We pack food from moving belts and need more picking robots in rooms that are hosed down every day. We want a delta robot that hangs from the ceiling: three arms, a small plate that stays level, and a tool that can be turned.

1. Working space: 1,200 mm across over the top 225 mm. Below that it may taper to 300 mm across, at a total height of 425 mm.
2. Payload: 15 kg at most, gripper included. Light picks of 1 kg should reach 100 m/s².
3. Repeat position within 0.1 mm.
4. The tool turns endlessly at 500 rpm, with 4 N m steady and 8 N m in short peaks.
5. Grippers fit an ISO 9409-1-31.5-4-M5 flange. Their air hoses need somewhere to be held.
6. Our frame has three M16 bolts from above on a 355 mm circle. It is open between them for cables, and we set its height to suit the robot.
7. The frame takes a robot of up to 150 kg.
8. Robots hang side by side, so each housing must stay inside a 1,350 mm circle.
9. Housing to IP65, in rooms of up to 30 °C.
10. Servo drives and controller stand in our cabinet, on 400 V three-phase and 24 V.
11. With the power off, the arms must hold the full payload.
12. We need 300 robots a year.

The maker is an ordinary machine builder. It has sheet-metal, welding, machining and assembly shops. Its suppliers do castings, forgings, extrusions, large machining, plastic and rubber parts, gears, springs, heat treatment, coatings, drives and bearings.

**Design reasoning**

**Reaching the rim of the working space**

The tool has to get 600 mm off centre in every direction, so I start with the arms and rods. I put the shoulders on a 230 mm radius, make the arms 380 mm to the ball line and the rods 900 mm, and place the plate's ball lines 50 mm from the tool axis.

At the rim a rod leans sideways by asin(600/900) = 42°, and my ball joints allow 45°. Rods of 800 mm would make a lighter robot, but they would lean 49°, so they are out.

I set the top of the working space where the plate's balls are 630 mm below the shoulders. An arm then rises 45° at most. At the bottom of the full diameter the opposite arm dips 92°. I set the limits at 46° and 96°.

**What the shoulders must give**

I estimate that weight and full payload ask at most 80 N m of one shoulder. Fast picks ask far more: about 223 N m for 1 kg at 100 m/s². I choose a bought planetary gearbox, 31:1, rated 130 N m with 230 N m peak, and a servo motor with a 100 mm flange in line behind it. At 6,000 rpm the arm turns at 6,000/31 = 194 rpm, or 1,160°/s. A right-angle gearbox would let the motor stand upright, but it adds a gear mesh and its play.

The motor could break the gearbox, so the drive's current is limited. 6.5 A × 1.21 N m/A × 31 × 0.94 gives 229 N m, and 3.7 A gives 130 N m. With light loads the drive may add current that only speeds up the motor's own rotor. The gearbox's own bearings carry the arm.

At peak torque an arm pushes with 230/0.38 = 605 N. The arm is a 50 mm stainless tube whose wall follows the bending: 10 mm at the root, then 4, then 1.5 toward the elbow. Fully reversed peak torque gives the root weld a range of 39 MPa, against an endurance limit of 42. A 4 mm wall there would see 67.

The hub joins the round tube to a flange and the elbow joins it to a crossbar, so at 900 of each a year I have them investment cast and machine them in the welded arm.

**Keeping the rods on their balls**

Each arm drives two parallel rods, and the six rods keep the plate level. With 15 kg centred 100 mm under the balls and all drives at peak, a rod may carry 1,460 N by my estimate. A 20 × 0.8 mm stainless tube buckles at about 5,200 N over 900 mm. A 12 mm tube with the same wall would buckle at about 1,000 N.

Closed ball joints need seals and grease over food. I use open sockets with acetal liners on hardened 16 mm balls, and a spring near each end of a rod pair pulls the sockets on. The spring is stretched 16.5 mm at about 10.4 N/mm, which with its initial tension makes some 180 N. Taking 170 N, a rod leaning 42° cams off at 170 × cos 46° / sin 4° = 1,690 N. That covers the 1,460 N. A hard knock from the side still lifts a rod off. The rod can be laid back on its balls, but the plate may first come down with up to 15 kg on whoever cleans below. Before release a steel rope in a smooth sheath that hoses clean must be added along each rod pair, barely longer than the rods and clear of the springs, sized to catch the plate and drop-tested with 15 kg; its weight takes some of the torque left for fast picks.

**Turning the tool from above**

A motor and gearbox on the plate would add 4.0 kg, or 400 N at 100 m/s², so they stay in the body. A telescopic shaft with a cardan joint at each end brings the turning down.

The shaft must work from 651 mm, at the top centre, to 1,086 mm, at the edge of the bottom. Mine runs from 638 to 1,090. Its cardans tilt 43° at the top rim, and they allow 47°.

A keyed tube in a tube is the simple telescope. With 0.05 mm of play at a 10 mm radius it turns 0.29° loose. I run three ground tubes through a guide at a 28 mm radius, where the same play is 0.10°. Welding leaves the tubes slightly off their places, so each guide bush floats 0.5 mm radially.

The drive gives 1.2 A × 0.78 × 10 × 0.97 = 9 N m peak and 4.5 N m steady. A cardan bearing then carries 9,000/(31 × cos 43°) = 397 N.

The plate is titanium, because its weight is paid for in every pick. It holds an open hybrid bearing, 65 × 85 × 10 mm, that runs without grease and can be hosed through. A stainless cup turns in it and carries the gripper flange. Six small holes in the plate take hose holders, and a peg under the body takes a hose hanger.

**A sealed body that still cools**

The body is welded from 304 sheet and plate, 4.76 and 6.35 mm. A cast housing would need large tooling for 300 a year. Laser-cut blanks need none, and they suit flat walls with hatches. In plan the three walls run on into the three legs like a pinwheel. Each leg plate continues inside as a rib up to its ceiling boss, so the arm's load goes straight to an M16 bolt.

Welding pulls the body out of true. The three gearbox seats are therefore bored afterwards, from the faces of the ceiling bosses, in one set-up. That needs a large boring mill, so I buy it in.

Vents would cool the motors but let the hose in. Instead a fan in each motor cover blows through a duct over the motor into the leg, and the air returns along the motor's flanks. I estimate 240 W of losses over 1.9 m² of steel. At 5 W/m²K that is 25 K over the room.

Covers and hatches sit on closed-cell foam. Collars on the welded studs set the hatch foam's squeeze, from 3 mm to 2. The motor covers are tilted 12° so that water runs off.

**Cables, assembly and service**

Four motor cables and four encoder cables enter through two M50 glands in the roof. An M12 gland passes the earth conductor. The shoulder motors' cables run through a clip in each leg to their plugs, and nothing runs along the arms.

The gearboxes go in from the arm side and the motors from the cover side. A key reaches each shoulder motor's clamp screw through a plugged port under the leg. The fourth drive is built on its seat on the bench, lowered in through a hatch and screwed on from below. Then come wiring, fans, covers, arms, shaft, plate and rods, and last the springs.

For mastering, each arm is lowered onto a pin in its leg, 35° below level. Taking out two cardan pins frees the shaft at its top.

**Check against the brief**

1. Working space: met. Arms, rods, cardans and telescope all stay inside their limits, but the arms by less than 1° at the top and the telescope by only 4 mm at the bottom.
2. Payload and acceleration: to be tested. 15 kg is within the static torque, and by estimate keeps the rods seated while its centre is no more than 67 mm below the flange. But 100 m/s² takes an estimated 223 of 230 N m, and the ropes' weight is still to be added to that. If the sum then passes 230, the moving parts must become lighter.
3. Repeatability: to be tested. At 380 mm, 0.1 mm is 0.9 arc minutes at one shoulder, so gearbox play decides it, and a limit for it must still be agreed with the gearbox's maker.
4. Tool turning: met, at 600 rpm, 4.5 N m steady and 9 N m peak, against 500, 4 and 8.
5. Flange and hose holding: met, with four M5 threads on a 31.5 mm circle and six 4 mm holes for hose holders.
6. Frame: met, with three M16 threads on a 355 mm circle. Their faces belong 474 + 630 + 33 = 1,137 mm above the top of the working space, measured at the gripper flange. The glands stand 32 mm above the mounting faces, inside the open middle.
7. Mass: met at an estimated 120 to 130 kg against 150, to be confirmed on the scales with ropes and stops.
8. Housing: met. The cover nuts reach about 600 mm from the centre, against 675.
9. IP65 and heat: to be tested. In a 30 °C room the inside reaches about 55 °C, so the ratings of motors and encoders at that heat must be confirmed first.
10. Supply: met. The motors run on 400 V, brakes and fans on 24 V, and drives and controller stay in the cabinet.
11. Holding: to be tested. 80 N m is 2.6 N m at the motor brake, whose holding torque has yet to be specified.
12. Volume: to be confirmed. The processes need no large tooling, but capacity at the boring supplier is still to be agreed, and a shop found for the laser-MIG hybrid weld at the arm's root.

The weak spots are known. In heavy picks along the lower rim, with the rods' side pull, I estimate 41 MPa at the arm's root weld against 42, and 56 against 58 at the elbow's. Both need a fatigue test, with a wider tube if the root fails and a thicker wall if the elbow does, and the elbow's drilled crossbar needs a load test at 1,460 N. The shoulders have no hard stops and rely on the controller, so a control fault could fling an arm and its load. Before release each arm needs buffered stops just outside 46° and 96°, worked out for full speed and tested at it. With all three arms up or all three down the telescope ends first, and it cannot stop them: at its upper end they lift the plate 0.293 m per radian, so at peak they push with 3 × 230/0.293 = 2,355 N through two cardan bearings that otherwise carry 397 N each. The shaft may break there, and a sudden stop can throw off the load, so the robot may run only behind a fence with guard switches, strong enough to hold both. The buyer has yet to confirm such a fence, and the drives need a limit independent of the controller that cuts their torque before the telescope ends. The model still lacks both the steel ropes along the rods and the arms' buffered stops. The roof is level, so it holds some water. This stays open: either it gets a fall, or the buyer agrees to wipe it dry. The plain bushes will wear, and their life is to be tested.

design.py (build123d, millimetres) builds the pieces and their assembly, and ends with product, the parts list, where each made piece names the folder of its shop programs. Its other words: bodies: what moves as one, the first standing still; joins: how the copies of a body hold; joints: a tree, each at 0 in the pose drawn; stops: copies that meet at the end of a range; loops: pins that close a linkage; couples: gears, screws, belts and cables; springs: their two ends; cables: drawn only; order: each copy with the way it comes from, and how far; show: about six seconds of the product at work; stands: false if it is held, hung or bolted down; mounted: what a wall, door or bench holds; yearly: how many are made in a year; spec: the ratings, loads, sizes and flows of such a product; drives: what moves each axis; tools: tool points with their payload. Part 1 of 3:

FILE: design.py
"""Washdown delta picker with a 1200 mm envelope and a rotary tool axis."""

import math
from collections import namedtuple

from build123d import *


def sin(angle):
    return math.sin(math.radians(angle))


def cos(angle):
    return math.cos(math.radians(angle))


def tan(angle):
    return math.tan(math.radians(angle))


def turn(point, angle):
    return point[0] * cos(angle) - point[1] * sin(angle), point[0] * sin(angle) + point[1] * cos(angle)


def bolt_circle(diameter, count, start=0):
    return [turn((diameter / 2, 0), start + 360 * i / count) for i in range(count)]


# ------------------------------------------------------------------ axes
# Each leg has its own frame: the arm points to -y, the motor to +x, and z = 0 is the shoulder plane.
LEG_ANGLES = (0, 120, 240)
SHOULDER_R = 230
ARM_LENGTH = 380  # shoulder axis to ball line
BALL_DROP = 26  # ball line under the arm tube's axis
ROD_LENGTH = 900
BALL_SPAN = 110
PLATE_R = 50  # tool axis to ball line
ARM_DIP = 1.4
SHAFT_ANGLE = 13
ARM_UP, ARM_DOWN = 46, 96  # limits from level; the envelope of 1200 x 425 takes 45 and 92

ARM_REACH = math.sqrt(ARM_LENGTH**2 - BALL_DROP**2)
ARM_ANGLE = ARM_DIP + math.degrees(math.asin(BALL_DROP / ARM_LENGTH))
ELBOW_R = SHOULDER_R + ARM_LENGTH * cos(ARM_ANGLE)
ELBOW_Z = -ARM_LENGTH * sin(ARM_ANGLE)
ROD_LEAN = math.degrees(math.asin((ELBOW_R - PLATE_R) / ROD_LENGTH))
PLATE_Z = ELBOW_Z - ROD_LENGTH * cos(ROD_LEAN)

# ------------------------------------------------------------------ stock, threads and fits
PLATE_T, WALL_T, SHEET_T, COVER_T, STIRRUP_T = 6.35, 4.76, 3.04, 1.52, 2.66  # gauges
GASKET_T, GASKET_GAP = 3, 2  # closed-cell EPDM, free and squeezed
PITCH = {4: 0.7, 5: 0.8, 6: 1, 8: 1.25, 12: 1.5, 16: 2}
TAP_DRILL = {4: 3.3, 5: 4.2, 6: 5, 8: 6.8, 12: 10.5, 16: 14}
CLEARANCE = {4: 4.5, 5: 5.5, 6: 6.6, 8: 9}
CAP_HEAD = {4: (7, 3), 5: (8.5, 4), 6: (10, 5), 8: (13, 6)}  # ISO 4762: head and key
HEX_HEAD = {5: (8, 3.5)}  # ISO 4017: flats and height
COUNTERBORE = {4: 8, 6: 11}
RUN_OUT = 3  # pitches drilled past a blind thread
DRILL_POINT = 140
REAMING = 0.2  # left by the drill
LEAD = 0.5  # lead-in chamfers
WELD_GAP = 0.2  # on a diameter
SLIP = 0.04  # off a spigot that is put in by hand
PRESS = 0.08  # of a plastic cap on its pin
PIN_PRESS = 0.02  # on a steel pin or the tool bearing's inner ring
EAR_PRESS = 0.01  # K7, on a cardan bearing's thin outer ring, which keeps its play
PIN_SLIP = 0.02  # on the free end of a dowel
GRINDING = 0.1  # off the diameter of a tube that slides

# ------------------------------------------------------------------ body
ROOF_Z, FLOOR_Z = 464, 73
ROOF_UNDER = ROOF_Z - PLATE_T
SEAT_X, WALL_X = 42, 168.5  # the two outer faces of a leg
NOTCH_R = 210  # where a wall's lip meets the next leg
WALL_BEND, WALL_BEND_R = 30, 6
WALL_END = (NOTCH_R - WALL_X * cos(WALL_BEND)) / sin(WALL_BEND)
LIP_X = WALL_END * cos(WALL_BEND) - WALL_X * sin(WALL_BEND)
BEND_SETBACK = (WALL_BEND_R + WALL_T) * tan(WALL_BEND / 2)
WALL_FLAT_END = SHOULDER_R + WALL_END - BEND_SETBACK
WALL_LIP = SEAT_X - LIP_X - BEND_SETBACK

# Walls, leg plates and hatches are drawn about the shoulder axis: x toward the robot's centre, y up.
LEG_HALF, LEG_INNER = 72.5, 89
LEG_TILT, LEG_SLOPE = 12, 14
KNEE_R, CORNER_R = 50, 14
COVER_W, COVER_H, COVER_END_X = 150, 178, 497
COVER_CENTRE = (COVER_W / 2 - LEG_HALF, COVER_H / 2 - LEG_HALF)
KNEE = turn((-LEG_HALF, COVER_H - LEG_HALF), LEG_TILT)
HEEL = turn((-LEG_HALF, -LEG_HALF), LEG_TILT)
TOE = (LEG_INNER, HEEL[1] + (LEG_INNER - HEEL[0]) * tan(LEG_TILT))
EAVE = (KNEE[0] + (ROOF_UNDER - KNEE[1]) * tan(LEG_SLOPE), ROOF_UNDER)
LEG_EDGE = [EAVE, (*KNEE, KNEE_R), (*HEEL, CORNER_R), (*TOE, CORNER_R)]
STRIP_W = WALL_X - WALL_T - SEAT_X - PLATE_T
COVER_SEAM = 28  # two welded seams, this far from opposite corners, so that the brake can bend the halves
PORT_THREAD, PORT_PLUG = 12, (17, 3, 12, 6)  # under each leg, in line with the clamp screw; DIN 908: collar, its height, length and key
GAUGE_AT = turn((78, 0), 225 + LEG_TILT)  # in the leg's heel, behind the arm
GAUGE_D, GAUGE_COLLAR, GAUGE_L, GAUGE_PIN, GAUGE_DEPTH = 16, 18, 20, 8, 14

HATCH = [(81, 98), (342, 98), (342, 437), (76, 380), (46, 257)]
HATCH_R = 20
HATCH_LAP = 19  # over the wall's window
HATCH_STUDS = [(106, 107), (182, 107), (258, 107), (331, 114), (333, 191), (333, 268), (333, 345),
               (328, 420), (255, 409), (180, 393), (105, 377), (70.5, 317), (58, 242), (74.5, 168)]
STUD_THREAD, STUD_L, STUD_RELIEF, STUD_COLLAR, STUD_HOLE = 6, 11, (4.6, 1.5), 10, 7
CAP_NUT = (STUD_THREAD, 10, 9, 7)  # DIN 917: thread, flats, height and depth
LABEL, LABEL_AT, LABEL_T = (71, 33), (45, 438), 0.5

BOSS_CIRCLE, BOSS_ANGLE = 355, -75
BOSS_D, BOSS_H, BOSS_EDGE, BOSS_COLLAR, BOSS_COLLAR_H = 35, 10, 2.5, 40, 3
BOSS_SHANK, BOSS_DEPTH = 30, 40
BOSS_THREAD, BOSS_THREAD_L = 16, 30  # ceiling bolts M16
BOSS_AT = turn((BOSS_CIRCLE / 2, 0), BOSS_ANGLE)
PEG_D, PEG_L, PEG_SPIGOT, PEG_AT = 24, 46, 16, turn((146, -34), LEG_ANGLES[2])
PEG_THREAD, PEG_THREAD_L = 8, 14  # for a hose hanger

GLAND_LEGS = (2, 0)  # motor cables, encoder cables
GLAND_AT = (104, 7)
GLAND_STUDS = [(35, -29), (35, 25), (-19, 39), (-47, -10), (-15, -64)]
GLAND_EDGE, GLAND_PLATE_R = 9, 13
GLAND_THREAD, GLAND_THREAD_L, GLAND_AF, GLAND_H, GLAND_INSERT = 50, 14, 55, 35, 46
GLAND_HOLE_CIRCLE = 19
GLAND_NUT_AF, GLAND_NUT_H, GLAND_SEAL_L = 58, 7, 20
SMALL_GLAND_AT, SMALL_GLAND_THREAD, SMALL_GLAND_D, SMALL_GLAND_H = (9, -38), 12, 17, 27
SMALL_GLAND_INSERT, SMALL_GLAND_SEAL_L = 11, 8
ROOF_WINDOW, ROOF_WINDOW_SMALL = 69, 18
POWER_D, ENCODER_D, EARTH_D, FAN_LEAD_D = 12, 7, 6, 4  # cables

# ------------------------------------------------------------------ inside the covers and the body
TIE_INSET, TIE_AF, TIE_TAP_L = 13, 10, 13
TIES = [(COVER_CENTRE[0] + i * (COVER_W / 2 - TIE_INSET), COVER_CENTRE[1] + j * (COVER_H / 2 - TIE_INSET))
        for i, j in ((-1, -1), (1, -1), (1, 1), (-1, 1))]
SPACER_L, SPACER_STUD = 45, 9
COVER_GASKET_T, COVER_GASKET_GAP, COVER_STANDOFF = 5, 3.4, 1.6  # the gasket lies inside the cover's mouth
COVER_X = WALL_X + COVER_STANDOFF
COVER_L = COVER_END_X - SHEET_T - COVER_X
COVER_RIM, GASKET_W, GASKET_LUG = 6, 10, 38
FAN_PLATE_X = COVER_END_X - 2 * SHEET_T - SPACER_L
TIE_L = FAN_PLATE_X - WALL_X - GASKET_GAP
FAN, FAN_T, FAN_HOLES, FAN_BORE, FAN_SCREW = 80, 25, 71.5, 76, 4
FAN_SCREWS = bolt_circle(FAN_HOLES * math.sqrt(2), 4, 45)
FAN_AT, FAN_LEAD_AT, FAN_LEAD_SLOT, FAN_PLATE_INSET = (0, 45), (-35, 70), 7, 7
FAN_PLATE_SCREWS = [(FAN_AT[0] + x, FAN_AT[1] + y) for x, y in FAN_SCREWS]
CLIP_AT, CLIP_BORE, CLIP_T, CLIP_W, CLIP_TAB, CLIP_SCREW = (72, 370), 26, 1.5, 14, 24, 5
TERMINAL_AT, TERMINAL, TERMINAL_HOLES, TERMINAL_SCREW = (72, 220), (22, 100, 20), 88, 4
EARTH_AT, EARTH_THREAD, EARTH_L, LUG_L = turn((GLAND_AT[0] + SMALL_GLAND_AT[0], -80), LEG_ANGLES[2]), 6, 14, 24
EARTH_WASHER = (6.4, 11, 0.7)

# A gearbox is drawn from its seat face, +z toward the motor; a motor from its flange, +z toward the encoder.
Gearbox = namedtuple("Gearbox", "flange_d flange_t pilot nose face length circle count screw screw_l "
                                "out_d out_circle out_screw out_pilot bearing ring_d sun planets "
                                "in_bearing collar clamp_screw rear_pilot rear_circle rear_screw rear_screw_l "
                                "seat_d seat_t adapter_t adapter_grip")
MAIN_GEAR = Gearbox(flange_d=118, flange_t=7, pilot=90, nose=9, face=19, length=76, circle=109, count=16, screw=5, screw_l=16,
                    out_d=63, out_circle=50, out_screw=6, out_pilot=31.5,  # ISO 9409-1-50-7-M6
                    bearing=(55, 80, 12), ring_d=74, sun=16, planets=4,
                    in_bearing=(30, 47, 9), collar=(46, 14), clamp_screw=6, rear_pilot=58, rear_circle=74, rear_screw=6, rear_screw_l=25,
                    seat_d=124, seat_t=16, adapter_t=28, adapter_grip=15)
TOOL_GEAR = Gearbox(flange_d=86, flange_t=4, pilot=64, nose=7, face=14, length=42, circle=79, count=8, screw=4, screw_l=12,
                    out_d=40, out_circle=31.5, out_screw=5, out_pilot=20,  # ISO 9409-1-31.5-7-M5
                    bearing=(35, 55, 8), ring_d=50, sun=5.5, planets=3,
                    in_bearing=(17, 30, 7), collar=(32, 10), clamp_screw=4, rear_pilot=40, rear_circle=51, rear_screw=4, rear_screw_l=16,
                    seat_d=90, seat_t=19, adapter_t=20, adapter_grip=10)
MAIN_RATIO, OUTPUT_STAGE, TOOL_RATIO = 31, 5.5, 10
STAGE_L, REAR_PILOT_H, SEAT_COLLAR, SEAT_CLOCK, TOOL_DRIVE_ANGLE = 14, 3, 3, 4, 210
O_RING, O_GROOVE = 2, (1.6, 2.6)  # cord; depth and width
CARRIER_D, CARRIER_SCREW, CARRIER_SCREW_L, CARRIER_TAP_L = 126, 5, 12, 7.5  # the tool seat's flange, on the floor
CARRIER_SCREWS = bolt_circle(103, 6, 30)
CARRIER_RING, CARRIER_GROOVE = (114, 3), (2.3, 3.969)  # bore and cord; depth and width
Motor = namedtuple("Motor", "flange flange_t pilot pilot_h circle screw screw_l shaft shaft_l length front stator brake rear encoder")
MAIN_MOTOR = Motor(flange=100, flange_t=12, pilot=95, pilot_h=3.5, circle=115, screw=8, screw_l=25, shaft=19, shaft_l=40, length=276,
                   front=(20, 47, 14), stator=(90, 54, 140), brake=(80, 38), rear=(15, 35, 11), encoder=(50, 28))
TOOL_MOTOR = Motor(flange=70, flange_t=9, pilot=60, pilot_h=2.5, circle=82, screw=5, screw_l=20, shaft=11, shaft_l=23, length=190,
                   front=(15, 35, 11), stator=(62, 36, 76), brake=(56, 28), rear=(10, 26, 8), encoder=(50, 28))
MOTOR_GAP, AIR_GAP = 5, 0.05
SOCKET_SIDE, SOCKET_UP, SOCKET_BACK, PLUG_D, PLUG_L, PLUG_THREAD, PLUG_GRIP = 17, 22, 51, 26, 60, 23, 10  # M23 x 1
DUCT_TOP, DUCT_SKIRT, DUCT_FLOOR, DUCT_GAP, DUCT_LAP = 89, 25, -10, 1, 10  # heights over the motor's axis; clear of it, and lapping its end
DUCT_HALF, DUCT_L = MAIN_MOTOR.flange / 2 + DUCT_GAP + COVER_T, FAN_PLATE_X - WALL_X + WALL_T
FAN_LIP = FAN_PLATE_X - SEAT_X - MAIN_GEAR.length - MAIN_GEAR.adapter_t - MAIN_MOTOR.length - DUCT_GAP

# ------------------------------------------------------------------ upper arm
# Drawn about the shoulder axis: x along the tube, y down, z toward the gearbox.
ARM_D = 50
# Picks with 15 kg at the drives' limits, side pull included, give the root weld a stress range of 26 MPa in the middle of the
# envelope and 41 at its lower rim, under its endurance limit of 42.
ARM_ROOT_WALL, ARM_ROOT_L, ARM_WALL = 10, 40, 4  # drilled out beyond the root
ARM_END_WALL, ARM_END_L, ARM_TAPER = 1.5, 150, 5  # bored out toward the elbow
ARM_SPIGOT_L, HUB_POCKET, ELBOW_POCKET = 5, 24, 24  # the stiff cap spreads the crossbar's load round its weld
HUB_SPIGOT, ELBOW_SPIGOT = (ARM_D - 2 * wall - WELD_GAP for wall in (ARM_ROOT_WALL, ARM_END_WALL))
SHIM_T = 0.1  # friction shim under the hub
HUB_FACE, HUB_T, HUB_PILOT_H, HUB_SINK, HUB_SPOT = SEAT_X - MAIN_GEAR.face - SHIM_T, 14, 3, 4, 69.5
RAMP_FOOT, RAMP_BLEND, COLLAR_FROM, COLLAR_FLOOR, COLLAR_TO, NECK_ANGLE = 18, 16, 30, 32, 37, 75
HUB_DOWEL, HUB_DOWEL_L, HUB_DOWEL_DEPTH = 6, 12, 6.5
BAR, BAR_HALF, CAP_HALF, CAP_BLEND, CAP_ROUND, CAP_FLOOR, BAR_ARCH = 12, 42, 23, 5, 2, 6, 5.5
ARM_TUBE_L = ARM_REACH - BAR / 2 - COLLAR_TO

# ------------------------------------------------------------------ ball joints and rods
BALL_D, BALL_NECK, BALL_COLLAR, BALL_COLLAR_H, BALL_FILLET = 16, 7, 12, 1.5, 1
BALL_THREAD, BALL_STUD, BALL_RELIEF, BALL_TAP_L = 8, 10, (6.4, 2 * BALL_FILLET), 12  # 14 N m, with threadlocker: the collar stays shut to 19 N m
BALL_KEY, BALL_KEY_DEPTH, BALL_PILOT = 5, 4.5, (5.1, 6)
BALL_SINK = BALL_RELIEF[0] + 2 * BALL_FILLET
BALL_H = BALL_SPAN / 2 - BAR_HALF
BALL_POLE = math.sqrt(BALL_D**2 - BALL_NECK**2) / 2
ROD_D, ROD_OFFSET = 20, 4  # the tube's axis lies half a ball radius outside the ball's centre
ROD_WALL = 0.8  # hard-drawn tube
SOCKET_D, SOCKET_FACE_D, SOCKET_LIP, SOCKET_OUT, SOCKET_SEAT, SOCKET_HOLE = 24, 18.5, 1, 8.5, 19.05, 14.5
SHANK_FROM, SHANK_TO, SHANK_SPIGOT_L, SHANK_BORE, NECK_FROM, NECK_W = 22, 38, 3, 16, 6, 16
ROD_TUBE_L = ROD_LENGTH - 2 * SHANK_TO
LINER_HOLE = 8
LINER_PLAY, LINER_SLIP = 0.06, 0.15  # on the ball and in the socket
# Under 170 N of spring a rod cams off its ball at 2400 N, or at 1700 N where it leans furthest sideways; with 15 kg centred 100 under
# the balls, the drives' peaks give it 1460 N at most. A knock from the side that beats the spring lifts it off.
LINER_FLARE = 4
LINER_FINGERS, LINER_SLIT, LINER_SLIT_FROM = 6, 1, 1.5
LINER_BARB, SOCKET_RECESS, SOCKET_RECESS_AT = 0.25, 16, 7.3  # the barb and the recess that takes it
PIVOT_AT, PIVOT_D, PIVOT_L = 31, 4, 30
CAP_D, CAP_H, CAP_EDGE, CAP_DRAFT = 7, 5.8, 1.2, 0.6
CAP_FLANGE, CAP_FLANGE_T = 10, 1  # shut in behind the stirrup
STIRRUP_W, STIRRUP_L, STIRRUP_R, STIRRUP_PLAY = 11, 17.5, 3, 0.3
STIRRUP_WAIST, STIRRUP_NOTCH = 6.5, 8  # where the hook sits
CAP_SEAT = ROD_D / 2 + 0.1
STIRRUP_GAP = 2 * (CAP_SEAT + CAP_FLANGE_T + STIRRUP_PLAY)
SPRING_D, SPRING_WIRE, SPRING_COILS, SPRING_FREE = 12, 2.2, 21, 66  # pulls with about 180 N
HOOK_AT = STIRRUP_L - STIRRUP_T - SPRING_WIRE / 2
SPRING_L = BALL_SPAN - 2 * HOOK_AT  # from hook to hook

# ------------------------------------------------------------------ tool plate
PLATE_TOP = BAR / 2  # from the ball plane
PLATE_SIDE, EAR_FROM, EAR_OUT, PLATE_WAIST, PLATE_FILLET = 48.5, 24, 56, 36, 6
PLATE_HOLE, PLATE_HOLE_AT = 4, (36, -40)  # hose holders
BEARING, BEARING_SINK, BEARING_LAND, BEARING_BALL, BEARING_BALLS = (65, 85, 10), 3, 2.5, 6.35, 24  # 61813
BEARING_TOP = PLATE_TOP - BEARING_SINK
BEARING_UNDER = BEARING_TOP - BEARING[2]
RING_LAP, RING_NIP = 2, 0.2  # shoulders on the bearing's rings; the narrowest outer ring still stands proud, so that the plate ring clamps it
PLATE_BOTTOM = BEARING_UNDER + RING_NIP
RING_D, RING_T, RING_LUG, RING_SCREW, RING_SCREW_L, RING_TAP_L = 92, 2.66, 11, 4, 8, 7
RING_SCREWS = bolt_circle(96, 3, 90)
CIRCLIP_GROOVE, CIRCLIP_T, CIRCLIP_BACK, CIRCLIP_LUG, CIRCLIP_EYE = (62, 2.65), 2.5, 6.3, 7.8, 3  # DIN 471, 65 x 2.5
CUP_WALL, CUP_LIP, CUP_FLOOR_T, CUP_FLOOR_D, CUP_SPIGOT_H = 3, 3, 9, 42, 4
CUP_WINDOW, CUP_WINDOW_W, CUP_WINDOW_ARC = 51, 6.35, 44  # drains
CUP_CIRCLE, CUP_SCREW, CUP_SCREW_L, CUP_SINK = 30, 4, 10, 4.5  # screws up into the fork, sunk under the tool flange

# ------------------------------------------------------------------ telescopic shaft
CARDAN_BEARING, CARDAN_FLANGE, CARDAN_LAND, CARDAN_BALL = (8, 16, 5), (18, 1.1), 10.6, 2  # F688: 400 N each at 9 N m and full tilt
CROSS, CROSS_T, CROSS_CORNER, CROSS_SPAN, CROSS_BOSS, CROSS_SEAT_L = 25, 12.7, 6, 26, 10.5, 3
PIN_THREAD, PIN_STUD, PIN_HEAD, PIN_KEY, PIN_KEY_DEPTH, PIN_PILOT = 6, 7, 3, 4, 3, (4.1, 4)
PIN_SHANK = CARDAN_BEARING[2] + CROSS_SEAT_L - LEAD
FORK_D, EAR_W, FORK_ROOT, FORK_BASE_T, FORK_PILOT_H = 40, 20, 24, 6, 3
FORK_GAP = CROSS_SPAN + 2 * CARDAN_FLANGE[1] + SLIP  # tightening the pins takes up the bearings' play
FLANGE_ROOT, FLANGE_CLOCK, CUP_CLOCK = 26, 67.5, 45  # the dowels and screws stand between the ears
FORK_DOWEL, FORK_DOWEL_L, FORK_SCREW_L, FORK_SPIGOT_TO, FORK_BORE = 5, 10, 12, 66, 10
SHAFT_PIN, SHAFT_PIN_AT = 5, 38
FORK_FACE, FLANGE_FACE = FORK_ROOT + FORK_BASE_T, FLANGE_ROOT + FORK_BASE_T
UPPER_Z = FLOOR_Z - TOOL_GEAR.face - FLANGE_FACE
LOWER_Z = PLATE_Z + PLATE_TOP
SHOULDER_HEIGHT = FORK_FACE + CUP_FLOOR_T - LOWER_Z  # over the tool flange
CENTRE_D, CENTRE_WALL, CENTRE_L = 20, 1.5, 541
OUTER_D, OUTER_WALL, OUTER_L, OUTER_CIRCLE = 16, 1, 552, 56
CENTRE_GROUND, OUTER_GROUND = CENTRE_D - GRINDING, OUTER_D - GRINDING
OUTERS = bolt_circle(OUTER_CIRCLE, 3)
CENTRE_SEAT, CENTRE_SEAT_L = 17.5, 38  # reamed for the fork
FORK_SPIGOT = CENTRE_SEAT - SLIP
CENTRE_TOP = UPPER_Z - FORK_FACE
CENTRE_END = CENTRE_TOP - CENTRE_L
YOKE_AT, YOKE_HUB, YOKE_ARM = (39, 62), 26, 11
OUTER_END = LOWER_Z + YOKE_AT[0]
GUIDE_AT, GUIDE_EYE, GUIDE_HUB, GUIDE_FILLET = (3, 29), 25, 28, 4
GUIDE_TOP = CENTRE_END + GUIDE_AT[1] + WALL_T
BLOCK_H, BLOCK_EYE, BLOCK_HUB, BLOCK_FILLET, BLOCK_TOP_T, BLOCK_SCREW = 44, 22, 30, 7, 6, 6
Bush = namedtuple("Bush", "bore seat flange_d flange_t grip length relief")
GUIDE_PLAY, SLIDE_PLAY = 0.05, 0.1  # the guide's is 0.1 degree at the tool
GUIDE_FLOAT = 0.5  # radial, each way: welding sets each outer tube up to 0.2 off, which shifts a bush by 0.43 at most
BUSH_END_PLAY, BUSH_SLIT, BUSH_RELIEF, BARB, BARB_L = 0.2, 2.381, 0.3, 0.35, 2
GUIDE_BUSH = Bush(OUTER_GROUND + GUIDE_PLAY, 19, 23, 3, WALL_T + BUSH_END_PLAY, 32, 1)
SLIDE_BUSH = Bush(CENTRE_GROUND + SLIDE_PLAY, 24, 28, 2, BLOCK_H + BUSH_END_PLAY, 47, 8)  # relieved where it passes the shaft pin
PLUG_HEAD, TUBE_PLUG_L = 3, 18
BLOCK_Z = OUTER_END + OUTER_L + PLUG_HEAD + BLOCK_TOP_T - BLOCK_H
STROKE_OUT = BLOCK_Z - GUIDE_TOP - GUIDE_BUSH.flange_t
STROKE_IN = CENTRE_END - LOWER_Z - YOKE_AT[1] - WALL_T

UP = (Align.CENTER, Align.CENTER, Align.MIN)
DOWN = (Align.CENTER, Align.CENTER, Align.MAX)


# ================================================================== sketches and features
def outline(corners, plane=Plane.XY):
    """A polygon; a corner (x, y, radius) is rounded."""
    with BuildSketch(plane) as sketch:
        Polygon(*[corner[:2] for corner in corners], align=None)
        for x, y, *radius in corners:
            if radius and radius[0] > 0:
                fillet(sketch.vertices().sort_by_distance((x, y, 0))[0], radius[0])
    return sketch.sketch


def inset(corners, distance, closed=True):
    """The same corners, moved to the left of their path; radii follow."""
    points = [Vector(corner[:2]) for corner in corners]
    moved = []
    for i, point in enumerate(points):
        before, after = point - points[i - 1], points[(i + 1) % len(points)] - point
        if not closed:
            before, after = after if i == 0 else before, before if i == len(points) - 1 else after
        a, b = (Vector(-way.Y, way.X).normalized() for way in (before, after))
        new = point + (a + b) * distance / (1 + a.dot(b))
        moved.append((new.X, new.Y, *[radius - distance for radius in corners[i][2:]]))
    return moved


def folded(corners, thickness, plane=Plane.XY):
    """The section of a bent sheet whose outer face follows the corners."""
    return outline(corners + inset(corners, thickness, closed=False)[::-1], plane)


def half_section(points):
    """(radius, z) points, for a revolve about z."""
    return outline(points, Plane.XZ)


def drill_tip(diameter):
    return diameter / 2 / tan(DRILL_POINT / 2)


def drilled(diameter, depth):
    """A blind hole at each current location, down along -z, with the drill's point."""
    Cylinder(diameter / 2, depth, align=DOWN, mode=Mode.SUBTRACT)
    with Locations(Pos(0, 0, -depth) * Rot(180, 0, 0)):
        Cone(diameter / 2, 0, drill_tip(diameter), align=UP, mode=Mode.SUBTRACT)


def drill_depth(thread, depth):
    return depth + RUN_OUT * PITCH[thread]


def tapped(thread, depth):
    drilled(TAP_DRILL[thread], drill_depth(thread, depth))
    Cylinder(thread / 2, depth, align=DOWN, mode=Mode.SUBTRACT)


def sleeve(bore, outside, length, z=0):
    with BuildPart() as part:
        with BuildSketch(Plane.XY.offset(z)):
            Circle(outside / 2)
            Circle(bore / 2, mode=Mode.SUBTRACT)
        extrude(amount=length)
    return part.part


def hexagon(across_flats):
    return RegularPolygon(across_flats / 2, 6, major_radius=False)


def stud_section(thread, length, relief):
    """A turned thread on a shoulder at z = 0, from its tip down."""
    r, root = thread / 2, relief[0] / 2
    return [(root, length), (r, length - r + root), (r, relief[1]), (root, relief[1]), (root, 0)]


def flange_holes(gear):
    """ISO 9409-1: the dowel's place, and then those of the seven threads."""
    return bolt_circle(gear.out_circle, 8)


def clamp_offset(gear, motor):
    return motor.shaft / 2 + gear.clamp_screw - 0.5


def collar_z(gear):
    """The middle of the clamp collar, from the gearbox's rear face."""
    return REAR_PILOT_H + 2 + gear.collar[1] / 2


def clamp_line(gear, motor, y):
    """A place on the clamp screw's axis, in the gearbox's frame."""
    return Pos(clamp_offset(gear, motor), y, gear.length + collar_z(gear)) * Rot(-90, 0, 0)


# ================================================================== welded body
def plan(corners):
    """One leg's corners, repeated for all three."""
    return [(*turn(corner, angle), *corner[2:]) for angle in LEG_ANGLES for corner in corners]


def gland_spots(spots):
    return [turn((GLAND_AT[0] + x, GLAND_AT[1] + y), LEG_ANGLES[leg]) for leg in GLAND_LEGS for x, y in spots]


def gland_window():
    with BuildSketch() as sketch:
        Circle(ROOF_WINDOW / 2)
        with Locations(SMALL_GLAND_AT):
            Circle(ROOF_WINDOW_SMALL / 2)
        fillet([v for v in sketch.vertices() if abs(Vector(v).length - ROOF_WINDOW / 2) < 0.01 and v.Y < -1], 3)
    return sketch.sketch


def make_roof():
    eave = EAVE[0] - SHOULDER_R
    with BuildPart() as part:
        with BuildSketch():
            add(outline(plan([(LIP_X, -NOTCH_R, WALL_BEND_R + WALL_T), (SEAT_X, -NOTCH_R), (SEAT_X, eave), (WALL_X, eave)])))
            with Locations(*plan([BOSS_AT])):
                Circle((BOSS_SHANK + WELD_GAP) / 2, mode=Mode.SUBTRACT)
            with Locations(*[Rot(0, 0, LEG_ANGLES[leg]) * Pos(GLAND_AT) for leg in GLAND_LEGS]):
                add(gland_window(), mode=Mode.SUBTRACT)
        extrude(amount=PLATE_T)
        with Locations(*gland_spots(GLAND_STUDS)):
            Hole(STUD_HOLE / 2)
    return part.part


FLOOR_SCREWS = [turn(spot, TOOL_DRIVE_ANGLE) for spot in CARRIER_SCREWS]


def make_floor():
    lip = (LIP_X + WALL_T * tan(WALL_BEND / 2), WALL_T - NOTCH_R)
    inner = LEG_INNER - SHOULDER_R
    with BuildPart() as part:
        with BuildSketch():
            add(outline(plan([(*lip, WALL_BEND_R), (SEAT_X, lip[1]), (SEAT_X, inner), (WALL_X - WALL_T, inner)])))
            Circle((TOOL_GEAR.seat_d + WELD_GAP) / 2, mode=Mode.SUBTRACT)
            with Locations(PEG_AT):
                Circle((PEG_SPIGOT + WELD_GAP) / 2, mode=Mode.SUBTRACT)
        extrude(amount=PLATE_T)
        with Locations(*FLOOR_SCREWS):
            Hole(CLEARANCE[CARRIER_SCREW] / 2)
    return part.part


def hatch_outline(inside=0):
    return outline([(*corner, max(HATCH_R - inside, HATCH_R / 2)) for corner in inset(HATCH, inside)])


WALL_STUDS = HATCH_STUDS + [turn(tie, LEG_TILT) for tie in TIES]


def motor_window():
    """Wide enough for the air that comes back round the motor."""
    with BuildSketch() as sketch:
        with Locations(COVER_CENTRE):
            RectangleRounded(COVER_W - 2 * GASKET_W, COVER_H - 2 * GASKET_W, GASKET_LUG)
    return sketch.sketch


def wall_sketch(end):
    """The wall with its two windows and the studs' holes, as far as x = end."""
    with BuildSketch() as sketch:
        add(outline(LEG_EDGE + [(LEG_INNER, FLOOR_Z), (end, FLOOR_Z), (end, ROOF_UNDER)]))
        add(hatch_outline(HATCH_LAP), mode=Mode.SUBTRACT)
        with Locations(Rot(0, 0, LEG_TILT)):
            add(motor_window(), mode=Mode.SUBTRACT)
        with Locations(*WALL_STUDS):
            Circle(STUD_HOLE / 2, mode=Mode.SUBTRACT)
    return sketch.sketch


def make_wall():
    corner, lip = WALL_FLAT_END + BEND_SETBACK, WALL_LIP + BEND_SETBACK
    bend = [(corner + lip * cos(WALL_BEND), WALL_T - lip * sin(WALL_BEND)), (corner, WALL_T, WALL_BEND_R + WALL_T), (WALL_FLAT_END - 1, WALL_T)]
    with BuildPart() as part:
        extrude(wall_sketch(WALL_FLAT_END - 1), WALL_T)
        extrude(folded(bend, WALL_T, Plane.XZ.offset(-ROOF_UNDER)), ROOF_UNDER - FLOOR_Z)
    return part.part


STUD_TIP = [(r, GASKET_GAP + z) for r, z in stud_section(STUD_THREAD, STUD_L, STUD_RELIEF)]
STUD_SPIGOT = (STUD_HOLE - WELD_GAP) / 2
STUD_FOOT = [(STUD_COLLAR / 2, GASKET_GAP), (STUD_COLLAR / 2, 0), (STUD_SPIGOT, 0), (STUD_SPIGOT, LEAD - WALL_T), (STUD_SPIGOT - LEAD, -WALL_T)]


def make_stud():
    """Seal-welded from inside, so that no hole passes a gasket by; its collar sets the gasket's squeeze."""
    with BuildPart() as part:
        revolve(half_section([(0, GASKET_GAP + STUD_L), *STUD_TIP, *STUD_FOOT, (0, -WALL_T)]), Axis.Z)
    return part.part


CLIP_HOLE = (CLIP_AT[0], CLIP_AT[1] - CLIP_TAB)
TERMINAL_SCREWS = [(TERMINAL_AT[0], TERMINAL_AT[1] + side * TERMINAL_HOLES / 2) for side in (-1, 1)]


def make_leg_plate():
    """Carries the gearbox seat, and runs on inside the body as the rib under the ceiling boss."""
    with BuildPart() as part:
        with BuildSketch():
            add(outline(LEG_EDGE + [(LEG_INNER, ROOF_UNDER)]))
            Circle((MAIN_GEAR.seat_d + WELD_GAP) / 2, mode=Mode.SUBTRACT)
            with Locations(GAUGE_AT):
                Circle((GAUGE_D + WELD_GAP) / 2, mode=Mode.SUBTRACT)
            with Locations((SHOULDER_R + BOSS_AT[1], ROOF_Z)):
                Rectangle(BOSS_SHANK + WELD_GAP, 2 * BOSS_DEPTH + WELD_GAP, mode=Mode.SUBTRACT)
        extrude(amount=PLATE_T)
        with Locations(CLIP_HOLE):
            Hole(CLIP_SCREW / 2)
        with Locations(*TERMINAL_SCREWS):
            Hole(TERMINAL_SCREW / 2)
    return part.part


STRIP_EDGE = LEG_EDGE + [(LEG_INNER, FLOOR_Z + PLATE_T)]
STRIP_PORT = Pos(0, 0, -PLATE_T) * Rot(0, 0, LEG_TILT + 180) * clamp_line(MAIN_GEAR, MAIN_MOTOR, LEG_HALF)


def make_leg_strip():
    with BuildPart() as part:
        extrude(folded(STRIP_EDGE, WALL_T), STRIP_W)
        with Locations(STRIP_PORT):
            Hole(PORT_THREAD / 2, WALL_T + 1)
    return part.part


def seat_thread_l(gear):
    return gear.screw_l - gear.flange_t + 1.5


def seat_section(gear, collar):
    bore, groove, rim = gear.pilot / 2, gear.pilot / 2 + O_GROOVE[0], gear.seat_d / 2
    return [(groove + LEAD, 0), (rim - LEAD, 0), (rim, LEAD), (rim, PLATE_T), (collar / 2, PLATE_T), (collar / 2, gear.seat_t),
            (bore, gear.seat_t), (bore, O_GROOVE[1]), (groove, O_GROOVE[1]), (groove, LEAD)]


def seat(gear, collar):
    """A ring that stands in its plate, with the gearbox's face, pilot bore, O-ring recess and blind threads."""
    with BuildPart() as part:
        revolve(half_section(seat_section(gear, collar)), Axis.Z)
        with Locations(*[Pos(spot) * Rot(180, 0, 0) for spot in bolt_circle(gear.circle, gear.count, SEAT_CLOCK)]):
            tapped(gear.screw, seat_thread_l(gear))
    return part.part


MAIN_SEAT_D = MAIN_GEAR.seat_d + 2 * SEAT_COLLAR


def make_main_seat():
    """The three seats are finished last, in the welded body, from the faces of its ceiling bosses."""
    return seat(MAIN_GEAR, MAIN_SEAT_D)


def make_tool_seat():
    """Carries the whole fourth drive, which is built on the bench and lowered into the floor through a hatch."""
    with BuildPart() as part:
        add(seat(TOOL_GEAR, CARRIER_D))
        add(sleeve(CARRIER_RING[0], CARRIER_RING[0] + 2 * CARRIER_GROOVE[1], CARRIER_GROOVE[0], PLATE_T), mode=Mode.SUBTRACT)
        with Locations(*[Pos(*spot, PLATE_T) * Rot(180, 0, 0) for spot in CARRIER_SCREWS]):
            tapped(CARRIER_SCREW, CARRIER_TAP_L)
    return part.part


GAUGE_SECTION = [(GAUGE_D / 2 - LEAD, 0), (GAUGE_D / 2, LEAD), (GAUGE_D / 2, PLATE_T), (GAUGE_COLLAR / 2, PLATE_T), (GAUGE_COLLAR / 2, GAUGE_L)]


def make_gauge_boss():
    """For mastering: the arm is lowered onto a gauge pin in this blind hole, 35 degrees below level, and its encoder is set there."""
    with BuildPart() as part:
        revolve(half_section([(0, 0), *GAUGE_SECTION, (0, GAUGE_L)]), Axis.Z)
        with Locations(Rot(180, 0, 0)):
            drilled(GAUGE_PIN - REAMING, GAUGE_DEPTH + 0.6)
            Cylinder(GAUGE_PIN / 2, GAUGE_DEPTH, align=DOWN, mode=Mode.SUBTRACT)
    return part.part


BOSS_SECTION = [(BOSS_D / 2, BOSS_H, BOSS_EDGE), (BOSS_D / 2, BOSS_COLLAR_H), (BOSS_COLLAR / 2, BOSS_COLLAR_H, 1.5), (BOSS_COLLAR / 2, 0),
                (BOSS_SHANK / 2, 0), (BOSS_SHANK / 2, 1 - BOSS_DEPTH), (BOSS_SHANK / 2 - 1, -BOSS_DEPTH)]


def make_boss():
    with BuildPart() as part:
        revolve(half_section([(0, BOSS_H), *BOSS_SECTION, (0, -BOSS_DEPTH)]), Axis.Z)
        with Locations((0, 0, BOSS_H)):
            tapped(BOSS_THREAD, BOSS_THREAD_L)
    return part.part


PEG_SECTION = [(PEG_D / 2 - 1, PEG_L), (PEG_D / 2, PEG_L - 1), (PEG_D / 2, 0), (PEG_SPIGOT / 2, 0), (PEG_SPIGOT / 2, LEAD - PLATE_T), (PEG_SPIGOT / 2 - LEAD, -PLATE_T)]


def make_peg():
    with BuildPart() as part:
        revolve(half_section([(0, PEG_L), *PEG_SECTION, (0, -PLATE_T)]), Axis.Z)
        with Locations((0, 0, PEG_L)):
            tapped(PEG_THREAD, PEG_THREAD_L)
    return part.part


def make_rating_plate():
    with BuildPart() as part:
        with BuildSketch():
            RectangleRounded(*LABEL, 1)
        extrude(amount=LABEL_T)
    return part.part


# ================================================================== hatches, gland plates and motor covers
def make_hatch():
    with BuildPart() as part:
        extrude(hatch_outline(), WALL_T)
        with Locations(*HATCH_STUDS):
            Hole(CLEARANCE[STUD_THREAD] / 2)
    return part.part


def make_hatch_gasket():
    with BuildPart() as part:
        with BuildSketch():
            add(hatch_outline(0.3))
            add(hatch_outline(HATCH_LAP), mode=Mode.SUBTRACT)
        extrude(amount=GASKET_T)
        with Locations(*HATCH_STUDS):
            Hole(STUD_COLLAR / 2)
    return part.part


def gland_outline(hole):
    with BuildSketch() as sketch:
        add(outline([(*corner, GLAND_PLATE_R) for corner in inset(GLAND_STUDS, -GLAND_EDGE)]))
        with Locations(*GLAND_STUDS):
            Circle(hole / 2, mode=Mode.SUBTRACT)
    return sketch.sketch


def make_encoder_gland_plate():
    with BuildPart() as part:
        extrude(gland_outline(CLEARANCE[STUD_THREAD]), WALL_T)
        Hole(GLAND_THREAD / 2 + 0.25)  # M50 gland
    return part.part


def make_power_gland_plate():
    with BuildPart() as part:
        add(make_encoder_gland_plate())
        with Locations(SMALL_GLAND_AT):
            Hole(SMALL_GLAND_THREAD / 2)  # M12 x 1.5 gland
    return part.part


def make_gland_gasket():
    with BuildPart() as part:
        with BuildSketch():
            add(gland_outline(STUD_COLLAR))
            add(gland_window(), mode=Mode.SUBTRACT)
        extrude(amount=GASKET_T)
    return part.part


def cover_outline(inside=0):
    with BuildSketch() as sketch:
        with Locations(COVER_CENTRE):
            RectangleRounded(COVER_W - 2 * inside, COVER_H - 2 * inside, CORNER_R - inside)
    return sketch.sketch


COVER_EDGE = [(x - LEG_HALF, y - LEG_HALF, *radius) for x, y, *radius in
              ((0, COVER_SEAM), (0, 0, CORNER_R), (COVER_W, 0, CORNER_R), (COVER_W, COVER_H - COVER_SEAM))]


def make_cover_shell():
    """Half of a cover's mantle; two are welded together, and their seams ground flush."""
    with BuildPart() as part:
        extrude(folded(COVER_EDGE, COVER_T), COVER_L)
    return part.part


def make_cover_end():
    with BuildPart() as part:
        extrude(cover_outline(), SHEET_T)
        with Locations(*TIES):
            Hole(CLEARANCE[STUD_THREAD] / 2)
    return part.part


def make_cover_rim():
    """Welded into the cover's mouth: the face that bears on the gasket."""
    with BuildPart() as part:
        with BuildSketch():
            add(cover_outline(COVER_T + WELD_GAP / 2))
            add(cover_outline(COVER_RIM), mode=Mode.SUBTRACT)
        extrude(amount=SHEET_T)
    return part.part


def make_cover_gasket():
    with BuildPart() as part:
        with BuildSketch():
            add(cover_outline(COVER_T + WELD_GAP))
            add(motor_window(), mode=Mode.SUBTRACT)
        extrude(amount=COVER_GASKET_T)
        with Locations(*TIES):
            Hole(TIE_AF / 2 / cos(30))
    return part.part


def make_tie_rod():
    with BuildPart() as part:
        with BuildSketch():
            hexagon(TIE_AF)
        extrude(amount=TIE_L)
        revolve(half_section([(0, TIE_L + STUD_L), *[(r, TIE_L + z) for r, z in stud_section(STUD_THREAD, STUD_L, STUD_RELIEF)], (0, TIE_L)]), Axis.Z)
        with Locations(Rot(180, 0, 0)):
            tapped(STUD_THREAD, TIE_TAP_L)
    return part.part


FAN_LIP_FROM, FAN_LIP_W = DUCT_FLOOR + 2 * SHEET_T, MAIN_MOTOR.flange


def fan_plate_sketch(end):
    """A panel on two legs, with its lip as far down as y = end; between the legs the air passes to the fan's back."""
    top, lead = FAN_LIP_FROM + SHEET_T, Vector(FAN_LEAD_AT) - Vector(FAN_AT)
    with BuildSketch() as sketch:
        add(cover_outline(FAN_PLATE_INSET))
        with Locations((0, top)):
            Rectangle(FAN_LIP_W + 2 * SHEET_T, COVER_H, align=(Align.CENTER, Align.MAX), mode=Mode.SUBTRACT)
            Rectangle(FAN_LIP_W, top - end, align=(Align.CENTER, Align.MAX))
        with Locations(FAN_AT):
            Circle(FAN_BORE / 2, mode=Mode.SUBTRACT)
            SlotCenterPoint((0, 0), lead, FAN_LEAD_SLOT, mode=Mode.SUBTRACT)
        with Locations(*TIES):
            Circle(CLEARANCE[STUD_THREAD] / 2, mode=Mode.SUBTRACT)
    return sketch.sketch


def make_fan_plate():
    """Closes the duct's end; its lip reaches the motor's back, so that no air turns straight round the fan."""
    lip = [(FAN_LIP_FROM + 1, SHEET_T), (DUCT_FLOOR, SHEET_T, 2 * SHEET_T), (DUCT_FLOOR, -FAN_LIP)]
    with BuildPart() as part:
        extrude(fan_plate_sketch(FAN_LIP_FROM + 1), SHEET_T)
        extrude(folded(lip, SHEET_T, Plane.YZ), FAN_LIP_W / 2, both=True)
        with Locations(*FAN_PLATE_SCREWS):
            Hole(FAN_SCREW / 2)
    return part.part


DUCT_EDGE = [(DUCT_HALF, DUCT_FLOOR), (DUCT_HALF, DUCT_TOP, CORNER_R), (-DUCT_HALF, DUCT_TOP, CORNER_R), (-DUCT_HALF, DUCT_FLOOR)]
DUCT_BOX = FAN_LIP + DUCT_GAP + DUCT_LAP


def make_air_duct():
    """A hood over the motor's top: the fan blows through it into the leg, and draws the body's air back along the motor's flanks."""
    with BuildPart() as part:
        extrude(folded(DUCT_EDGE, COVER_T), DUCT_L)
        with Locations((0, DUCT_SKIRT)):
            Box(COVER_W, COVER_H, DUCT_L - DUCT_BOX, align=(Align.CENTER, Align.MAX, Align.MIN), mode=Mode.SUBTRACT)
    return part.part


# ================================================================== motor adapters
def access_place(gear, motor):
    return Pos(0, 0, -gear.length) * clamp_line(gear, motor, motor.flange / 2)


def motor_thread_l(motor):
    return motor.screw_l - motor.flange_t + 2


def adapter(gear, motor):
    """Centres the motor on the gearbox; the clamp screw and its key pass through the side hole."""
    with BuildPart() as part:
        with BuildSketch():
            RectangleRounded(motor.flange, motor.flange, motor.screw)
        extrude(amount=gear.adapter_t)
        Hole(gear.rear_pilot / 2)
        Cone(gear.rear_pilot / 2 + LEAD, gear.rear_pilot / 2, LEAD, align=UP, mode=Mode.SUBTRACT)
        with Locations((0, 0, gear.adapter_t)):
            Cylinder(motor.pilot / 2, motor.pilot_h + 0.5, align=DOWN, mode=Mode.SUBTRACT)
            Cone(motor.pilot / 2, motor.pilot / 2 + LEAD, LEAD, align=DOWN, mode=Mode.SUBTRACT)
            with Locations(*bolt_circle(gear.rear_circle, 4)):
                CounterBoreHole(CLEARANCE[gear.rear_screw] / 2, COUNTERBORE[gear.rear_screw] / 2, gear.adapter_t - gear.adapter_grip)
            with Locations(*bolt_circle(motor.circle, 4, 45)):
                tapped(motor.screw, motor_thread_l(motor))
        with Locations(access_place(gear, motor)):
            Cylinder(COUNTERBORE[gear.clamp_screw] / 2, motor.flange / 2, align=DOWN, mode=Mode.SUBTRACT)
    return part.part


def make_main_adapter():
    return adapter(MAIN_GEAR, MAIN_MOTOR)


def make_tool_adapter():
    return adapter(TOOL_GEAR, TOOL_MOTOR)


# ================================================================== upper arm
HUB_DOWEL_AT, *HUB_SCREWS = flange_holes(MAIN_GEAR)


def hub_blank(stock=0):
    """The hub as cast, with stock on its flange face; a ramp as wide as the neck carries the arm's loads from the collar round the two nearest screws."""
    r, spigot, pocket, end, back = ARM_D / 2, HUB_SPIGOT / 2, HUB_POCKET / 2, COLLAR_TO + ARM_SPIGOT_L, HUB_FACE - HUB_T
    flank = [turn((MAIN_GEAR.out_d / 2, 0), NECK_ANGLE), (COLLAR_FLOOR, r)]
    with BuildPart() as part:
        revolve(outline([(0, 0), (COLLAR_FLOOR, 0), (COLLAR_FLOOR, pocket, 2), (end, pocket), (end, spigot - LEAD), (end - LEAD, spigot), (COLLAR_TO, spigot),
                         (COLLAR_TO, r), (0, r)]), Axis.X)
        with Locations((0, 0, HUB_FACE)):
            Box(2 * COLLAR_FROM, ARM_D, HUB_PILOT_H, align=UP, mode=Mode.SUBTRACT)
        Cylinder(MAIN_GEAR.out_d / 2, HUB_FACE + stock, align=UP)
        extrude(outline([(x, -y) for x, y in flank] + flank[::-1]), HUB_FACE)
        revolve(outline([(flank[0][0], 0), (COLLAR_FLOOR, 0), *flank[::-1]]), Axis.X, -180)
        ramp = [(-ARM_D, back), (RAMP_FOOT, back, RAMP_BLEND), (COLLAR_FROM, -r - LEAD), (COLLAR_FROM, -ARM_D), (-ARM_D, -ARM_D)]
        extrude(outline(ramp, Plane.XZ), ARM_D, both=True, mode=Mode.SUBTRACT)
        with Locations((0, 0, HUB_FACE)):
            Cylinder((MAIN_GEAR.out_pilot - SLIP) / 2 + stock, HUB_PILOT_H, align=UP)
    return part.part

def make_arm_hub():
    pilot = (MAIN_GEAR.out_pilot - SLIP) / 2
    top = HUB_FACE + HUB_PILOT_H
    with BuildPart() as part:
        add(hub_blank())
        revolve(half_section([(pilot, HUB_FACE), (HUB_SPOT / 2, HUB_FACE), (HUB_SPOT / 2, top), (pilot - LEAD, top), (pilot, top - LEAD)]), Axis.Z, mode=Mode.SUBTRACT)
        with Locations(*[(*spot, HUB_FACE - HUB_T + HUB_SINK) for spot in HUB_SCREWS]):
            Cylinder(CLEARANCE[MAIN_GEAR.out_screw] / 2, HUB_T, align=UP, mode=Mode.SUBTRACT)
            Cylinder(COUNTERBORE[MAIN_GEAR.out_screw] / 2, ARM_D, align=DOWN, mode=Mode.SUBTRACT)
        with Locations((*HUB_DOWEL_AT, HUB_FACE)):
            drilled(HUB_DOWEL - REAMING, HUB_DOWEL_DEPTH + 0.6)
            Cylinder((HUB_DOWEL - PIN_PRESS) / 2, HUB_DOWEL_DEPTH, align=DOWN, mode=Mode.SUBTRACT)
    return part.part


ARM_BORE = [(ARM_D / 2 - ARM_END_WALL, ARM_TUBE_L), (ARM_D / 2 - ARM_END_WALL, ARM_TUBE_L - ARM_END_L), (ARM_D / 2 - ARM_WALL, ARM_TUBE_L - ARM_END_L - ARM_TAPER)]


def make_arm_tube():
    root = [(ARM_D / 2 - ARM_WALL, ARM_ROOT_L), (ARM_D / 2 - ARM_ROOT_WALL, ARM_ROOT_L), (ARM_D / 2 - ARM_ROOT_WALL, 0)]
    with BuildPart() as part:
        revolve(half_section([*root, (ARM_D / 2, 0), (ARM_D / 2, ARM_TUBE_L), *ARM_BORE]), Axis.Z)
    return part.part


def elbow_blank(stock=0):
    """The tube's cap with its crossbar, as cast with stock on its front and its ends: x along the ball line, y up, z along the arm."""
    top, low, end = BAR / 2 - BALL_DROP, -BAR / 2 - BALL_DROP, BAR_HALF + stock
    with BuildPart() as part:
        revolve(half_section([(0, -BAR / 2), (ARM_D / 2, -BAR / 2), (ARM_D / 2, BAR / 2, CAP_ROUND), (0, BAR / 2)]), Axis.Z)
        with BuildSketch(Plane.XY.offset(-BAR / 2)):
            Circle(ARM_D / 2 - CAP_ROUND)
            half = [(CAP_HALF - 8, low + BAR_ARCH, 10), (CAP_HALF + 6, low, 10), (end, low), (end, top), (CAP_HALF, top, CAP_BLEND), (CAP_HALF, 0)]
            add(outline(half + [(-x, y, *r) for x, y, *r in half[::-1]]))
        extrude(amount=BAR + stock)
        mouth, spigot, pocket = -BAR / 2 - ARM_SPIGOT_L, ELBOW_SPIGOT / 2, ELBOW_POCKET / 2
        revolve(half_section([(0, -BAR / 2), (spigot, -BAR / 2), (spigot, mouth + LEAD), (spigot - LEAD, mouth), (0, mouth)]), Axis.Z)
        revolve(half_section([(0, mouth), (pocket, mouth), (pocket, BAR / 2 - CAP_FLOOR, 2), (0, BAR / 2 - CAP_FLOOR)]), Axis.Z, mode=Mode.SUBTRACT)
    return part.part


ELBOW_BALLS = [Pos(side * BAR_HALF, -BALL_DROP) * Rot(0, side * 90, 0) for side in (1, -1)]


def ball_thread():
    """Countersunk for the rounded relief of the pin."""
    tapped(BALL_THREAD, BALL_TAP_L)
    Cone(0, BALL_SINK / 2, BALL_SINK / 2, align=DOWN, mode=Mode.SUBTRACT)


def make_elbow():
    with BuildPart() as part:
        add(elbow_blank())
        with Locations(*ELBOW_BALLS):
            ball_thread()
    return part.part


# ================================================================== ball joints, rods and springs
def make_ball_pin():
    r, neck, collar = BALL_D / 2, BALL_NECK / 2, BALL_COLLAR / 2
    tip = [(x, -z) for x, z in stud_section(BALL_THREAD, BALL_STUD, BALL_RELIEF)[:2]]
    stud = tip + [(BALL_THREAD / 2, -BALL_FILLET), (BALL_SINK / 2, -BALL_FILLET), (BALL_SINK / 2, 0)]
    with BuildPart() as part:
        with BuildSketch(Plane.XZ) as sketch:
            with BuildLine():
                Polyline((neck, BALL_H + BALL_POLE), (0, BALL_H + BALL_POLE), (0, -BALL_STUD), *stud, (collar, 0), (collar, BALL_COLLAR_H),
                         (neck, BALL_COLLAR_H + collar - neck), (neck, BALL_H - BALL_POLE))
                ThreePointArc((neck, BALL_H - BALL_POLE), (r, BALL_H), (neck, BALL_H + BALL_POLE))
            make_face()
            fillet([v for v in sketch.vertices() if BALL_COLLAR_H + 1 < v.Y < BALL_H], BALL_FILLET)
            with Locations(stud[-2]):
                Circle(BALL_FILLET, mode=Mode.SUBTRACT)  # the thread's relief is fully rounded
        revolve(axis=Axis.Z)
        with BuildSketch(Plane.XY.offset(BALL_H + BALL_POLE)):
            hexagon(BALL_KEY)
        extrude(amount=-BALL_KEY_DEPTH, mode=Mode.SUBTRACT)
        with Locations((0, 0, BALL_H + BALL_POLE)):
            drilled(*BALL_PILOT)
    return part.part


def socket_blank():
    """The rod end as cast: the ball's centre is the origin, x points out of the rod pair, z along the rod."""
    spigot, end = (ROD_D - WELD_GAP) / 2 - ROD_WALL, SHANK_TO + SHANK_SPIGOT_L
    shank = Plane(origin=(ROD_OFFSET, 0, 0))
    with BuildPart() as part:
        with BuildSketch():
            with BuildLine():
                Polyline((SOCKET_OUT, SOCKET_FACE_D / 2), (SOCKET_OUT, SOCKET_RECESS / 2), (SOCKET_RECESS_AT, SOCKET_RECESS / 2), (SOCKET_RECESS_AT, 0),
                         (-SOCKET_LIP, 0), (-SOCKET_LIP, SOCKET_D / 2), (ROD_OFFSET, SOCKET_D / 2))
                TangentArc((ROD_OFFSET, SOCKET_D / 2), (SOCKET_OUT, SOCKET_FACE_D / 2), tangent=(1, 0))
            make_face()
        revolve(axis=Axis.X)
        with BuildSketch(shank.offset(NECK_FROM)):
            Ellipse(SOCKET_OUT - ROD_OFFSET - 1.5, NECK_W / 2)
        with BuildSketch(shank.offset(SHANK_FROM)):
            Circle(ROD_D / 2)
        loft()
        revolve(outline([(0, SHANK_FROM), (ROD_D / 2, SHANK_FROM), (ROD_D / 2, SHANK_TO), (spigot, SHANK_TO), (spigot, end), (SHANK_BORE / 2, end),
                         (SHANK_BORE / 2, SHANK_FROM + 4, 2), (0, SHANK_FROM + 1)], Plane.XZ.shift_origin((ROD_OFFSET, 0, 0))), Axis(shank.origin, (0, 0, 1)))
    return part.part


def socket_room(stock=0):
    """The liner's seat, open on both sides."""
    seat_r, hole = SOCKET_SEAT / 2 - stock, SOCKET_HOLE / 2 - stock
    shoulder = (math.sqrt(seat_r**2 - hole**2), hole)
    with BuildPart() as part:
        with BuildSketch():
            with BuildLine():
                Polyline(shoulder, (SOCKET_OUT, hole), (SOCKET_OUT, 0), (-ROD_D / 2, 0), (-ROD_D / 2, seat_r), (0, seat_r))
                TangentArc((0, seat_r), shoulder, tangent=(1, 0))
            make_face()
        revolve(axis=Axis.X)
    return part.part


def make_socket():
    with BuildPart() as part:
        add(socket_blank())
        add(socket_room(), mode=Mode.SUBTRACT)
        with Locations(Pos(0, 0, PIVOT_AT) * Rot(90, 0, 0)):
            Hole((PIVOT_D - PIN_PRESS) / 2)
    return part.part


def liner_blank():
    seat_r, ball, collar, hole = SOCKET_SEAT / 2, (BALL_D + LINER_PLAY) / 2, (SOCKET_HOLE - LINER_SLIP) / 2, LINER_HOLE / 2
    catch, flare = SOCKET_RECESS_AT + LINER_SLIP, turn((ball, 0), LINER_FLARE)
    shoulder, crown = (collar, math.sqrt(seat_r**2 - collar**2)), (hole, math.sqrt(ball**2 - hole**2))
    with BuildPart() as part:
        with BuildSketch(Plane.XZ):
            with BuildLine():
                Polyline(flare, (flare[0] + (flare[1] + SOCKET_LIP) * tan(LINER_FLARE), -SOCKET_LIP), (seat_r, -SOCKET_LIP), (seat_r, 0))
                TangentArc((seat_r, 0), shoulder, tangent=(0, 1))
                Polyline(shoulder, (collar, catch), (SOCKET_HOLE / 2 + LINER_BARB, catch), (collar, SOCKET_OUT), (collar - 1, SOCKET_OUT), (hole, crown[1] + 0.8), crown)
                TangentArc(flare, crown, tangent=turn((0, 1), LINER_FLARE))
            make_face()
        revolve(axis=Axis.Z)
    return part.part


def liner_slits(height):
    with BuildPart() as part:
        with BuildSketch(Plane.XY.offset(LINER_SLIT_FROM)):
            for i in range(LINER_FINGERS // 2):
                Rectangle(SOCKET_SEAT + LINER_SLIT, LINER_SLIT, rotation=90 + 360 * i / LINER_FINGERS)
        extrude(amount=height)
    return part.part


def make_liner():
    """Its fingers snap into the socket under a thumb, and the ball keeps them spread; the springs press it onto its seat."""
    with BuildPart() as part:
        add(liner_blank())
        add(liner_slits(SOCKET_OUT), mode=Mode.SUBTRACT)
    return part.part


def make_rod_tube():
    return sleeve(ROD_D - 2 * ROD_WALL, ROD_D, ROD_TUBE_L)


def make_pivot_cap():
    bore, tip = (PIVOT_D - PRESS) / 2, CAP_D / 2 - (CAP_H - CAP_FLANGE_T) * tan(CAP_DRAFT)
    with BuildPart() as part:
        revolve(half_section([(bore, CAP_H), (bore, 0), (CAP_FLANGE / 2, 0), (CAP_FLANGE / 2, CAP_FLANGE_T), (CAP_D / 2, CAP_FLANGE_T), (tip, CAP_H, CAP_EDGE)]), Axis.Z)
    return part.part


STIRRUP_SIDE, STIRRUP_BEND = STIRRUP_GAP / 2 + STIRRUP_T, STIRRUP_R + STIRRUP_T
STIRRUP_EDGE = [(0, -STIRRUP_SIDE), (STIRRUP_L, -STIRRUP_SIDE, STIRRUP_BEND), (STIRRUP_L, STIRRUP_SIDE, STIRRUP_BEND), (0, STIRRUP_SIDE)]


def make_stirrup():
    """Swings on the pivot caps, on the line through the rod's two balls; the spring hooks round the waist of its web."""
    with BuildPart() as part:
        extrude(folded(STIRRUP_EDGE, STIRRUP_T), STIRRUP_W / 2, both=True)
        with BuildSketch(Plane.XZ.offset(-STIRRUP_SIDE), Plane.XZ.offset(STIRRUP_GAP / 2)):
            Circle(STIRRUP_W / 2)
        extrude(amount=STIRRUP_T)
        with Locations(Rot(90, 0, 0)):
            Hole((CAP_D + STIRRUP_PLAY) / 2)
        with Locations(*[Pos(STIRRUP_L, 0, side * (STIRRUP_WAIST + STIRRUP_NOTCH) / 2) * Rot(0, 90, 0) for side in (-1, 1)]):
            Hole(STIRRUP_NOTCH / 2, STIRRUP_T)
    return part.part


def make_spring():
    return sleeve(SPRING_D - 2 * SPRING_WIRE, SPRING_D, SPRING_L)


# ================================================================== tool plate
PLATE_BALLS = [Rot(0, 0, angle) * Pos(side * BAR_HALF, -PLATE_R) * Rot(0, side * 90, 0) for angle in LEG_ANGLES for side in (1, -1)]
PLATE_HOLES = plan([(side * PLATE_HOLE_AT[0], PLATE_HOLE_AT[1]) for side in (1, -1)])
PLATE_SEAT, PLATE_BORE = BEARING[1], BEARING[1] - 2 * RING_LAP  # H7 seat
